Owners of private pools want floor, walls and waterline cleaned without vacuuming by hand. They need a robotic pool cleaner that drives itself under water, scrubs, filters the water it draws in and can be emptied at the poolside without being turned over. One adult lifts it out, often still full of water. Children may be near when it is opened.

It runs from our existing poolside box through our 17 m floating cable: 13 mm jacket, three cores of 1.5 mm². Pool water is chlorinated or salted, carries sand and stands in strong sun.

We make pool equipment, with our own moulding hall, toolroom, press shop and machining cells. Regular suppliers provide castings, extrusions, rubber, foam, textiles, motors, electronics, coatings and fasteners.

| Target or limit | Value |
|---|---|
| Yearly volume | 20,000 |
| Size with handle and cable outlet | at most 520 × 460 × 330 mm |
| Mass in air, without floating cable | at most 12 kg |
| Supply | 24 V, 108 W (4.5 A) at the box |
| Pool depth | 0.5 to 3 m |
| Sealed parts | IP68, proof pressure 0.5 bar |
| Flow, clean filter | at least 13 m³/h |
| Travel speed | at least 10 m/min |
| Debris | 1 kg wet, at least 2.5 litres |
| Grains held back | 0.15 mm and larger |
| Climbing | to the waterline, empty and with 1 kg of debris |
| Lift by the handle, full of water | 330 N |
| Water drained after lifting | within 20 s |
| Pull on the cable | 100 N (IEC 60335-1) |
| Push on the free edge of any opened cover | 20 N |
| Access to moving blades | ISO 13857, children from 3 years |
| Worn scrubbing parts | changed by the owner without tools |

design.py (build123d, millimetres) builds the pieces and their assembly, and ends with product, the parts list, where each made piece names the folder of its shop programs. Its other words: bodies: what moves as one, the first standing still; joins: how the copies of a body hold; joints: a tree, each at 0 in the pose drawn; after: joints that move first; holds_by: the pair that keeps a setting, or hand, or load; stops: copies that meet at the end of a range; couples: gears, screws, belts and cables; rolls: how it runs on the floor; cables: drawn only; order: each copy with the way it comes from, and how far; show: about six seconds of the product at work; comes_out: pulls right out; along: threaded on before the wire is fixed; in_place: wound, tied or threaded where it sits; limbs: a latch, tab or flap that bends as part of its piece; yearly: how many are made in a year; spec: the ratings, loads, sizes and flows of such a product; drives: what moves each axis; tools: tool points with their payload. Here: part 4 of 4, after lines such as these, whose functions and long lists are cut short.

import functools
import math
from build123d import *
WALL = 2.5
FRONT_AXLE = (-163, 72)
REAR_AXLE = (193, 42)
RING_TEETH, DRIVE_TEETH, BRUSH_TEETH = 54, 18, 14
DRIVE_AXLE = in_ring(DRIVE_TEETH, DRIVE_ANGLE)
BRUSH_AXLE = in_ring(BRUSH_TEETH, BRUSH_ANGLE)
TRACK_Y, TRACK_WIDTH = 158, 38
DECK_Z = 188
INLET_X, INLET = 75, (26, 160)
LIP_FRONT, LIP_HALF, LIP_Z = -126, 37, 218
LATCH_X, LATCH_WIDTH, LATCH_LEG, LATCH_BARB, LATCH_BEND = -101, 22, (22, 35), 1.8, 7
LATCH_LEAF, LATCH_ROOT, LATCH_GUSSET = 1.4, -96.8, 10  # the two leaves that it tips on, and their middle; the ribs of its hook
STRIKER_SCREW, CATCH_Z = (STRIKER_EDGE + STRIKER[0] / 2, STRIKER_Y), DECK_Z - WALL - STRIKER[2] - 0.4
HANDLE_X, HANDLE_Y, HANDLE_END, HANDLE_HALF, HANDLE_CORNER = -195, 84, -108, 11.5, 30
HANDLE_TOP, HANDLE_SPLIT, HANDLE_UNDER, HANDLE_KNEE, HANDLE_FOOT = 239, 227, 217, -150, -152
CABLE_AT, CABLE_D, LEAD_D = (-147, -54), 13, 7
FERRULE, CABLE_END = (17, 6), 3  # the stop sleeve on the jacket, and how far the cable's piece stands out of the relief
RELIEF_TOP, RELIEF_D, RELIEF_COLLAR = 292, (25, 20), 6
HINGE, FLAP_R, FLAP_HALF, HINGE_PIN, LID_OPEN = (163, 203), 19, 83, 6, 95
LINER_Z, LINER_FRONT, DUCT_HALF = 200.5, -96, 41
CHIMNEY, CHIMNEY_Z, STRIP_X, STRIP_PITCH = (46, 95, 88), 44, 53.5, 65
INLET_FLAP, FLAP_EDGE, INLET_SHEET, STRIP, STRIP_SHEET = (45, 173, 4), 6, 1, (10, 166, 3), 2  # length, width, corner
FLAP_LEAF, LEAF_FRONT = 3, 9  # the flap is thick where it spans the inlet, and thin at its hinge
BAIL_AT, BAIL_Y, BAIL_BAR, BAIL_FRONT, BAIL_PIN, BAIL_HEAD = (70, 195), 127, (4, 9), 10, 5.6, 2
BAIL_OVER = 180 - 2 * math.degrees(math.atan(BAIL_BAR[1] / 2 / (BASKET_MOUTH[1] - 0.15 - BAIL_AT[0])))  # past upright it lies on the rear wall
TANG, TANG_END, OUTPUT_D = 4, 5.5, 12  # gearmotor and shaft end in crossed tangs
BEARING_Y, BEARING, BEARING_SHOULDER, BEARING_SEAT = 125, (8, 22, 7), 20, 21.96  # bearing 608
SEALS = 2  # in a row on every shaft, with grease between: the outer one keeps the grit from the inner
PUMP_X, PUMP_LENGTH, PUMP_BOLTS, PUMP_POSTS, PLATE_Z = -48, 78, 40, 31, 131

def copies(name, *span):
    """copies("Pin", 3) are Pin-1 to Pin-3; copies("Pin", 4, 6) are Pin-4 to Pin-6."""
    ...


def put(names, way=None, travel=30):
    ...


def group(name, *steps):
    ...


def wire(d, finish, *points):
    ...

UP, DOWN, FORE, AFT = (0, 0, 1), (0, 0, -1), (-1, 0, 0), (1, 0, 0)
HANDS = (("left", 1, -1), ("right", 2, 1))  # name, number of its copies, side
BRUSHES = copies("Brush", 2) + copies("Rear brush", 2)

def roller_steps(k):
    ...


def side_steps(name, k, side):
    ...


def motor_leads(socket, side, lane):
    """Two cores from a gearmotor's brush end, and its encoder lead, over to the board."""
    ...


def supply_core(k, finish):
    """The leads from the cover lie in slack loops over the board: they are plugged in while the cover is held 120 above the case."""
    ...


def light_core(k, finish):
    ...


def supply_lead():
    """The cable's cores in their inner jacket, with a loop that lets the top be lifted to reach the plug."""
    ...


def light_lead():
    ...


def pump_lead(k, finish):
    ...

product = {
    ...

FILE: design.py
    "joins": [
        *[[f"{name.capitalize()} side panel-1", f"{name.capitalize()} side frame-1", "snap"] for name, _, _ in HANDS],
        *[[f"{name.capitalize()} side panel-1", f"Fixing block-{k}", "snap"] for name, k, _ in HANDS],
        *[[f"Hub bar-{k}", f"{name.capitalize()} side panel-1", "weld"] for name, k, _ in HANDS], ["Handle base-1", "Handle-1", "weld"],
        ["Strain relief-1", "Supply cable-1", "overmould"],
        *[[f"Sleeve-{k + end}", f"{name.capitalize()} side frame-1", "snap"] for name, k, _ in HANDS for end in (0, 2)],
        *[[f"Shaft bush-{k}", f"{name.capitalize()} side frame-1", "press"] for name, k, _ in HANDS],  # its flange lies between frame and pinion
        *[[f"{name.capitalize()} float-1", "Shell-1", "press"] for name, _, _ in HANDS],  # on two pegs, and trapped between deck and motor unit
        *[[f"Drum cap-{k}", f"Drum-{k}", "glue"] for k in range(1, 5)],  # PVC solvent cement
        *[[name, f"Drum-{k}", "snap"] for k, name in enumerate(BRUSHES, 1)],  # stretched by 2 %, and buttoned on
        *[[f"{piece}-{k}", "Motor case-1", "press"] for piece in ("Bearing outer ring", "Shaft seal retainer") for k in (1, 2)],
        *[[name, "Motor case-1", "press"] for name in copies("Shaft seal", 2 * SEALS)],
        *[[f"Bearing inner ring-{k}", f"Output shaft-{k}", "press"] for k in (1, 2)],
        *[[name, "Case cover-1", "press"] for name in (*copies("Pump seal", SEALS), "Pump motor-1")],
        *[[name, "Motor cradle-1", "glue"] for name in ("Thermal pad-1", *copies("Motor pad", 2))], ["Guide seal-1", "Flow guide-1", "glue"],  # all self-adhesive
        # Thread locker. Pinions and impeller are driven by flats, so their screws carry no torque.
        *[[f"Shaft screw-{k}", shaft, "glue"] for k, shaft in enumerate((*copies("Output shaft", 2), "Pump rotor-1"), 1)],
        *[[f"Motor screw-{4 * k + i}", motor, "glue"] for k, motor in enumerate((*copies("Gearmotor", 2), "Pump motor-1")) for i in range(1, 5)],
        *[[name, "Motor cradle-1", "press"] for name in copies("Standoff", 4)],  # self-clinching
        *[[name, "Control board-1", "solder"] for name in ("Supply plug-1", *copies("Motor plug", 3), *copies("Signal plug", 3))],
        *[["Basket-1", name, "overmould"] for name in ("Front mesh-1", "Rear mesh-1", *copies("Side mesh", 2))],
        ["Filter sleeve-1", "Basket-1", "snap"],
    ],
    "joints": [
        *[{"name": f"{name} {part}", "type": "hinge", "on": "frame", "moves": f"{name} {part}", "at": [axle[0], side * y, axle[1]], "axis": [0, -1, 0]}
          for name, _, side in HANDS for part, axle, y in (("wheel", FRONT_AXLE, TRACK_Y + 16), ("shaft", DRIVE_AXLE, BEARING_Y + 3.5), ("front brush", BRUSH_AXLE, TRACK_Y - 4), ("rear brush", REAR_AXLE, TRACK_Y - 4))],
        {"name": "impeller", "type": "hinge", "on": "frame", "moves": "impeller", "at": [PUMP_X, 0, PLATE_Z], "axis": [0, 0, 1]},
        {"name": "lid", "type": "hinge", "on": "frame", "moves": "lid", "at": [HINGE[0], 0, HINGE[1]], "axis": [0, 1, 0], "range": [0, LID_OPEN], "after": {"latch": LATCH_BEND}, "holds_by": "hand"},
        {"name": "basket", "type": "slide", "on": "frame", "moves": "basket", "at": [BAIL_AT[0], 0, DECK_Z], "axis": [0, 0, 1], "range": [0, 200], "comes_out": True, "after": {"latch": LATCH_BEND, "lid": LID_OPEN}, "holds_by": "hand"},
        {"name": "basket handle", "type": "hinge", "on": "basket", "moves": "basket handle", "at": [BAIL_AT[0], 0, BAIL_AT[1]], "axis": [0, 1, 0], "range": [0, BAIL_OVER], "after": {"latch": LATCH_BEND, "lid": LID_OPEN}, "holds_by": "hand"},
    ],
    "limbs": [{"name": "latch", "of": "Latch-1", "box": [[LIP_FRONT - 1, -LIP_HALF - 1, CATCH_Z - 7], [LATCH_ROOT, LIP_HALF + 1, LIP_Z + 1]], "at": [LATCH_ROOT, 0, LINER_Z + WALL + LATCH_LEAF / 2], "axis": [0, 1, 0], "range": [0, LATCH_BEND]},
              {"name": "inlet flap", "of": "Inlet flap-1", "box": [[FLAP_EDGE, -INLET_FLAP[1], -1], [INLET_FLAP[0], INLET_FLAP[1], FLAP_LEAF + 1]], "at": [STRIP_X + FLAP_EDGE, 0, CHIMNEY_Z + INLET_SHEET / 2], "axis": [0, -1, 0], "range": [0, 45]}],
    "stops": [
        {"joint": "lid", "at": 0, "between": ["Liner-1", "Impeller cover-1"]},
        {"joint": "lid", "at": LID_OPEN, "between": ["Liner-1", "Shell-1"]},
        {"joint": "basket", "at": 0, "between": ["Basket-1", "Shell-1"]},
        {"joint": "basket handle", "at": 0, "between": ["Basket handle-1", "Basket-1"]},
        {"joint": "basket handle", "at": BAIL_OVER, "between": ["Basket handle-1", "Basket-1"]},
    ],
    "couples": [couple for name, k, _ in HANDS for couple in (
        {"follows": f"{name} shaft", "drive": f"{name} wheel", "ratio": RING_TEETH / DRIVE_TEETH, "between": [f"Drive pinion-{k}", f"Drive wheel-{k}"]},
        {"follows": f"{name} front brush", "drive": f"{name} wheel", "ratio": RING_TEETH / BRUSH_TEETH, "between": [f"Brush pinion-{k}", f"Drive wheel-{k}"]},
        {"follows": f"{name} rear brush", "drive": f"{name} wheel", "between": [f"Driven wheel-{k}", f"Drive wheel-{k}"], "belt": f"Track-{k}"})],
    # The impeller and its seals take 0.19 N m at 2800 rpm, and it moves about 14.5 cubic metres an hour against 7.5 kPa with a clean basket and sleeve; its jet presses with 8.5 N
    "drives": [
        *[{"joint": f"{name} wheel", "by": [f"Gearmotor-{k}", f"Gearmotor output-{k}"], "rated": 3.2, "peak": 5, "speed": 163, "brake": False} for name, k, _ in HANDS],
        {"joint": "impeller", "by": ["Pump motor-1", "Pump rotor-1"], "rated": 0.19, "peak": 0.3, "speed": 16800, "brake": False},
    ],
    "tools": [{"on": "Basket-1", "at": [INLET_X, 0, CHIMNEY_Z], "payload_kg": 1}],

    "rolls": {"along": [-1, 0, 0], "wheels": [[f"{name} wheel", f"Drive wheel-{k}"] for name, k, _ in HANDS]},
    # 24 V, 4.5 A: from the poolside box, whose key cuts it, by 17 m of 1.5 mm2 (0.4 ohm out and back) to J1 and an 8 A fuse, which bears all peaks at once (7 A).
    #   The third core is a LIN line at 24 V, which bears 2.7 V between the two grounds; the cable makes 0.9 at most.
    #   left and right gearmotor, 0.8 A rated, 1.25 A limit: DRV8871 bridges, J2 and J3;  pump, 3 A, 4.4 A to start: MOSFET with 5 V gate buffer and shunt, J4
    #   Running, the supply gives 3.8 A: the tracks slip before a gearmotor takes 0.35 A. A jammed one is chopped at its limit and draws 0.25 A. The pump starts while both stand.
    # 5 V, 0.5 A: step-down converter on the board.  Hall encoders: J5 and J6;  signal light and obstacle sensor: J7
    # 3.3 V, 0.1 A: regulator on the board.  Controller, gyroscope and accelerometer
    "cables": [
        wire(CABLE_D, "#1c5cc0 rubber", ((*CABLE_AT, RELIEF_TOP + 38), DOWN), ((*CABLE_AT, RELIEF_TOP + CABLE_END), DOWN)),  # the first piece of 17 m
        supply_lead(),
        supply_core(-1, "red rubber"), supply_core(0, "black rubber"), supply_core(1, "yellow rubber"),
        *motor_leads(("J2", "J5"), -1, 4), *motor_leads(("J3", "J6"), 1, 2),
        pump_lead(-1, "red rubber"), pump_lead(1, "black rubber"),
        light_lead(),
        *(light_core(k, f"{colour} rubber") for k, colour in enumerate(("red", "black", "white", "yellow"))),
    ],
    "order": [
        put("Tub-1"), put(copies("Drain flap", 4), DOWN), put(copies("Drain washer", 4), DOWN), put(copies("Drain screw", 4), DOWN),
        group("motor unit",
              put("Motor case-1"),
              group("cradle", put("Motor cradle-1"), put(copies("Standoff", 4), DOWN, 12), put(copies("Motor pad", 2), UP),
                    *[put([f"Gearmotor-{k}", f"Gearmotor output-{k}"], UP, 70) | {"path": [[0, -(TANG_END + 0.2) * side, 0], [0, 0, 70]]} for _, k, side in HANDS],
                    put(copies("Motor screw", 4), (0, -1, 0)), put(copies("Motor screw", 5, 8), (0, 1, 0))),
              put("@cradle", UP, 80), put(copies("Cradle screw", 4), UP, 80), put("Thermal pad-1", UP, 80),
              group("board", put("Control board-1"), put(["Supply plug-1", *copies("Motor plug", 3), *copies("Signal plug", 3)], UP)),
              put("@board", UP, 80), put(copies("Board screw", 4), UP, 80),
              *[step for name, k, side in HANDS for step in (
                  group(f"{name} shaft", put(f"Output shaft-{k}"), put([f"Bearing inner ring-{k}", f"Bearing outer ring-{k}"], (0, -side, 0), 35), put(f"Shaft clip-{k}", FORE, 15)),
                  put(f"Coupling disc-{k}", (0, side, 0), 45), put(f"@{name} shaft", (0, side, 0), 45),
                  *(put(copy, (0, side, 0), 50) for copy in (f"Bearing spacer-{k}", f"Shaft seal-{k}", f"Shaft seal-{k + 2}", f"Shaft seal retainer-{k}")))],
              put("Cover seal-1", UP),
              group("cover", put("Case cover-1"), put("Pump seal-2", DOWN, 40), put("Pump seal-1", DOWN, 40), put(copies("Connector gasket", 2), UP), put(["Supply connector-1", "Light connector-1"], UP),
                    put(copies("Connector nut", 2), DOWN),
                    group("pump", put(["Pump motor-1", "Pump rotor-1"]), put("Pump plate-1", UP, 55), put(copies("Motor screw", 9, 12), UP)),
                    put("@pump", DOWN, 70), put(copies("Plate screw", 4), DOWN, 90)),
              put("@cover", UP, 120), put(copies("Case screw", 12), UP),  # its three leads are plugged in before it comes down
              put("Impeller-1", UP), put("Washer-3", UP), put("Shaft screw-3", UP), put("Flow guide-1", UP), put(copies("Guide screw", 4), UP, 40), put("Guide seal-1", UP)),
        put("@motor unit", UP, 110),
        *[group(f"{name} frame", put(f"{name.capitalize()} side frame-1"), put([f"Sleeve-{k}", f"Sleeve-{k + 2}"], (0, -side, 0), 15), put(f"Shaft bush-{k}", (0, side, 0), 15)) for name, k, side in HANDS],
        put("@left frame", (0, -1, 0), 30), put(copies("Frame screw", 5), (0, -1, 0)),
        *[step for k, end in ((1, "front"), (2, "rear")) for step in (
            group(f"{end} roller", roller_steps(2 * k - 1), put(f"@roller half {2 * k - 1}"), put(f"Roller axle-{k}", (0, 1, 0), 160), roller_steps(2 * k), put(f"@roller half {2 * k}", (0, 1, 0), 160)),
            put(f"@{end} roller", (0, 1, 0), 340))],
        put("@right frame", (0, 1, 0), 30), put(copies("Frame screw", 6, 10), (0, 1, 0)), put(copies("Foot screw", 4), DOWN),  # once both spigots have centred the motor unit
        *[{"put": [name], "in_place": "wound"} for name in BRUSHES],
        *[step for hand in HANDS for step in side_steps(*hand)],
        put("Bumper-1", UP, 20), put("Window-1", UP, 30), put(["Cable plug-1", "Light plug-1"], UP, 15),  # their leads hang from the top, which is held above
        group("top",
              put("Shell-1"), group("cable", put("Supply cable-1"), put("Strain relief-1", UP, 120)), put("@cable", UP, 10), put("Front trim-1", UP), put("Front cover-1", UP, 110), put(copies("Trim screw", 8), DOWN),
              group("handle", put("Handle-1"), put("Handle base-1", DOWN)),
              put("@handle", UP, 100), put(copies("Handle screw", 4), DOWN),
              put("Signal light-1", DOWN), put(copies("Light screw", 2), DOWN), put(["Left float-1", "Right float-1"], DOWN, 80),
              put("Impeller cover-1", UP), put(copies("Guard screw", 2), UP), put("Basket well-1", DOWN, 80), put(copies("Well screw", 4), DOWN),
              group("basket", put(["Front mesh-1", "Rear mesh-1", "Side mesh-1", "Side mesh-2"]), put("Basket-1", DOWN, 170),
                    put("Inlet flap-1", UP, 170), put("Flap strip-1", UP, 170), put(copies("Strip screw", 3), UP, 170),
                    put("Basket handle-1", UP), put("Pivot pin-1", (0, -1, 0), 15), put("Pivot pin-2", (0, 1, 0), 15),
                    put("Pivot screw-1", (0, -1, 0)), put("Pivot screw-2", (0, 1, 0)), put("Filter sleeve-1", DOWN, 170)),
              put("@basket", UP, 210),
              group("lid", put("Liner-1"), put("Outlet grille-1", UP), put("Lid-1", UP, 50), put("Latch-1", UP, 40), put("Spine-1", UP, 50), put(copies("Liner screw", 8), DOWN, 40), put(copies("Latch screw", 2), DOWN)),
              put("@lid", UP, 60),
              *[{"put": [f"{name.capitalize()} hinge block-1"], "path": [[0, 4 * side, 0], [0, 0, -90]]} for name, _, side in HANDS], put(copies("Hinge screw", 4), DOWN),
              {"put": ["Striker-1"], "path": [[LATCH_BARB + 0.4, 0, 0], [0, 0, -60]]}, put(copies("Striker screw", 2), DOWN)),
        put("@top", UP, 180), put(copies("Shell screw", 6), DOWN, 110),
    ],
    "show": [
        {"move": {"impeller": 360, "inlet flap": 45}, "seconds": 0.4, "steady": True},
        {"move": {"roll": 450, "impeller": 2700}, "seconds": 2.3, "steady": True},
        {"move": {"latch": LATCH_BEND, "inlet flap": 0}, "seconds": 0.2},
        {"move": {"lid": LID_OPEN}, "seconds": 1},
        {"move": {"basket handle": 90}, "seconds": 0.6},
        {"move": {"basket": 200}, "seconds": 1.2},
    ],
    "spec": {"size": [470, 410, RELIEF_TOP + CABLE_END], "grams": 10500, "volts": 24, "watts": 108, "ip": 68,
             "loads": [{"on": "Handle-1", "newtons": 330, "way": [0, 0, 1], "at": [HANDLE_X, 0, HANDLE_SPLIT]},  # heaved out full of water
                       {"on": "Supply cable-1", "newtons": 100, "way": [0, 0, 1], "at": [*CABLE_AT, RELIEF_TOP]},  # the cord pull of IEC 60335-1
                       {"in": "Motor case-1", "bar": 0.5}]},
}
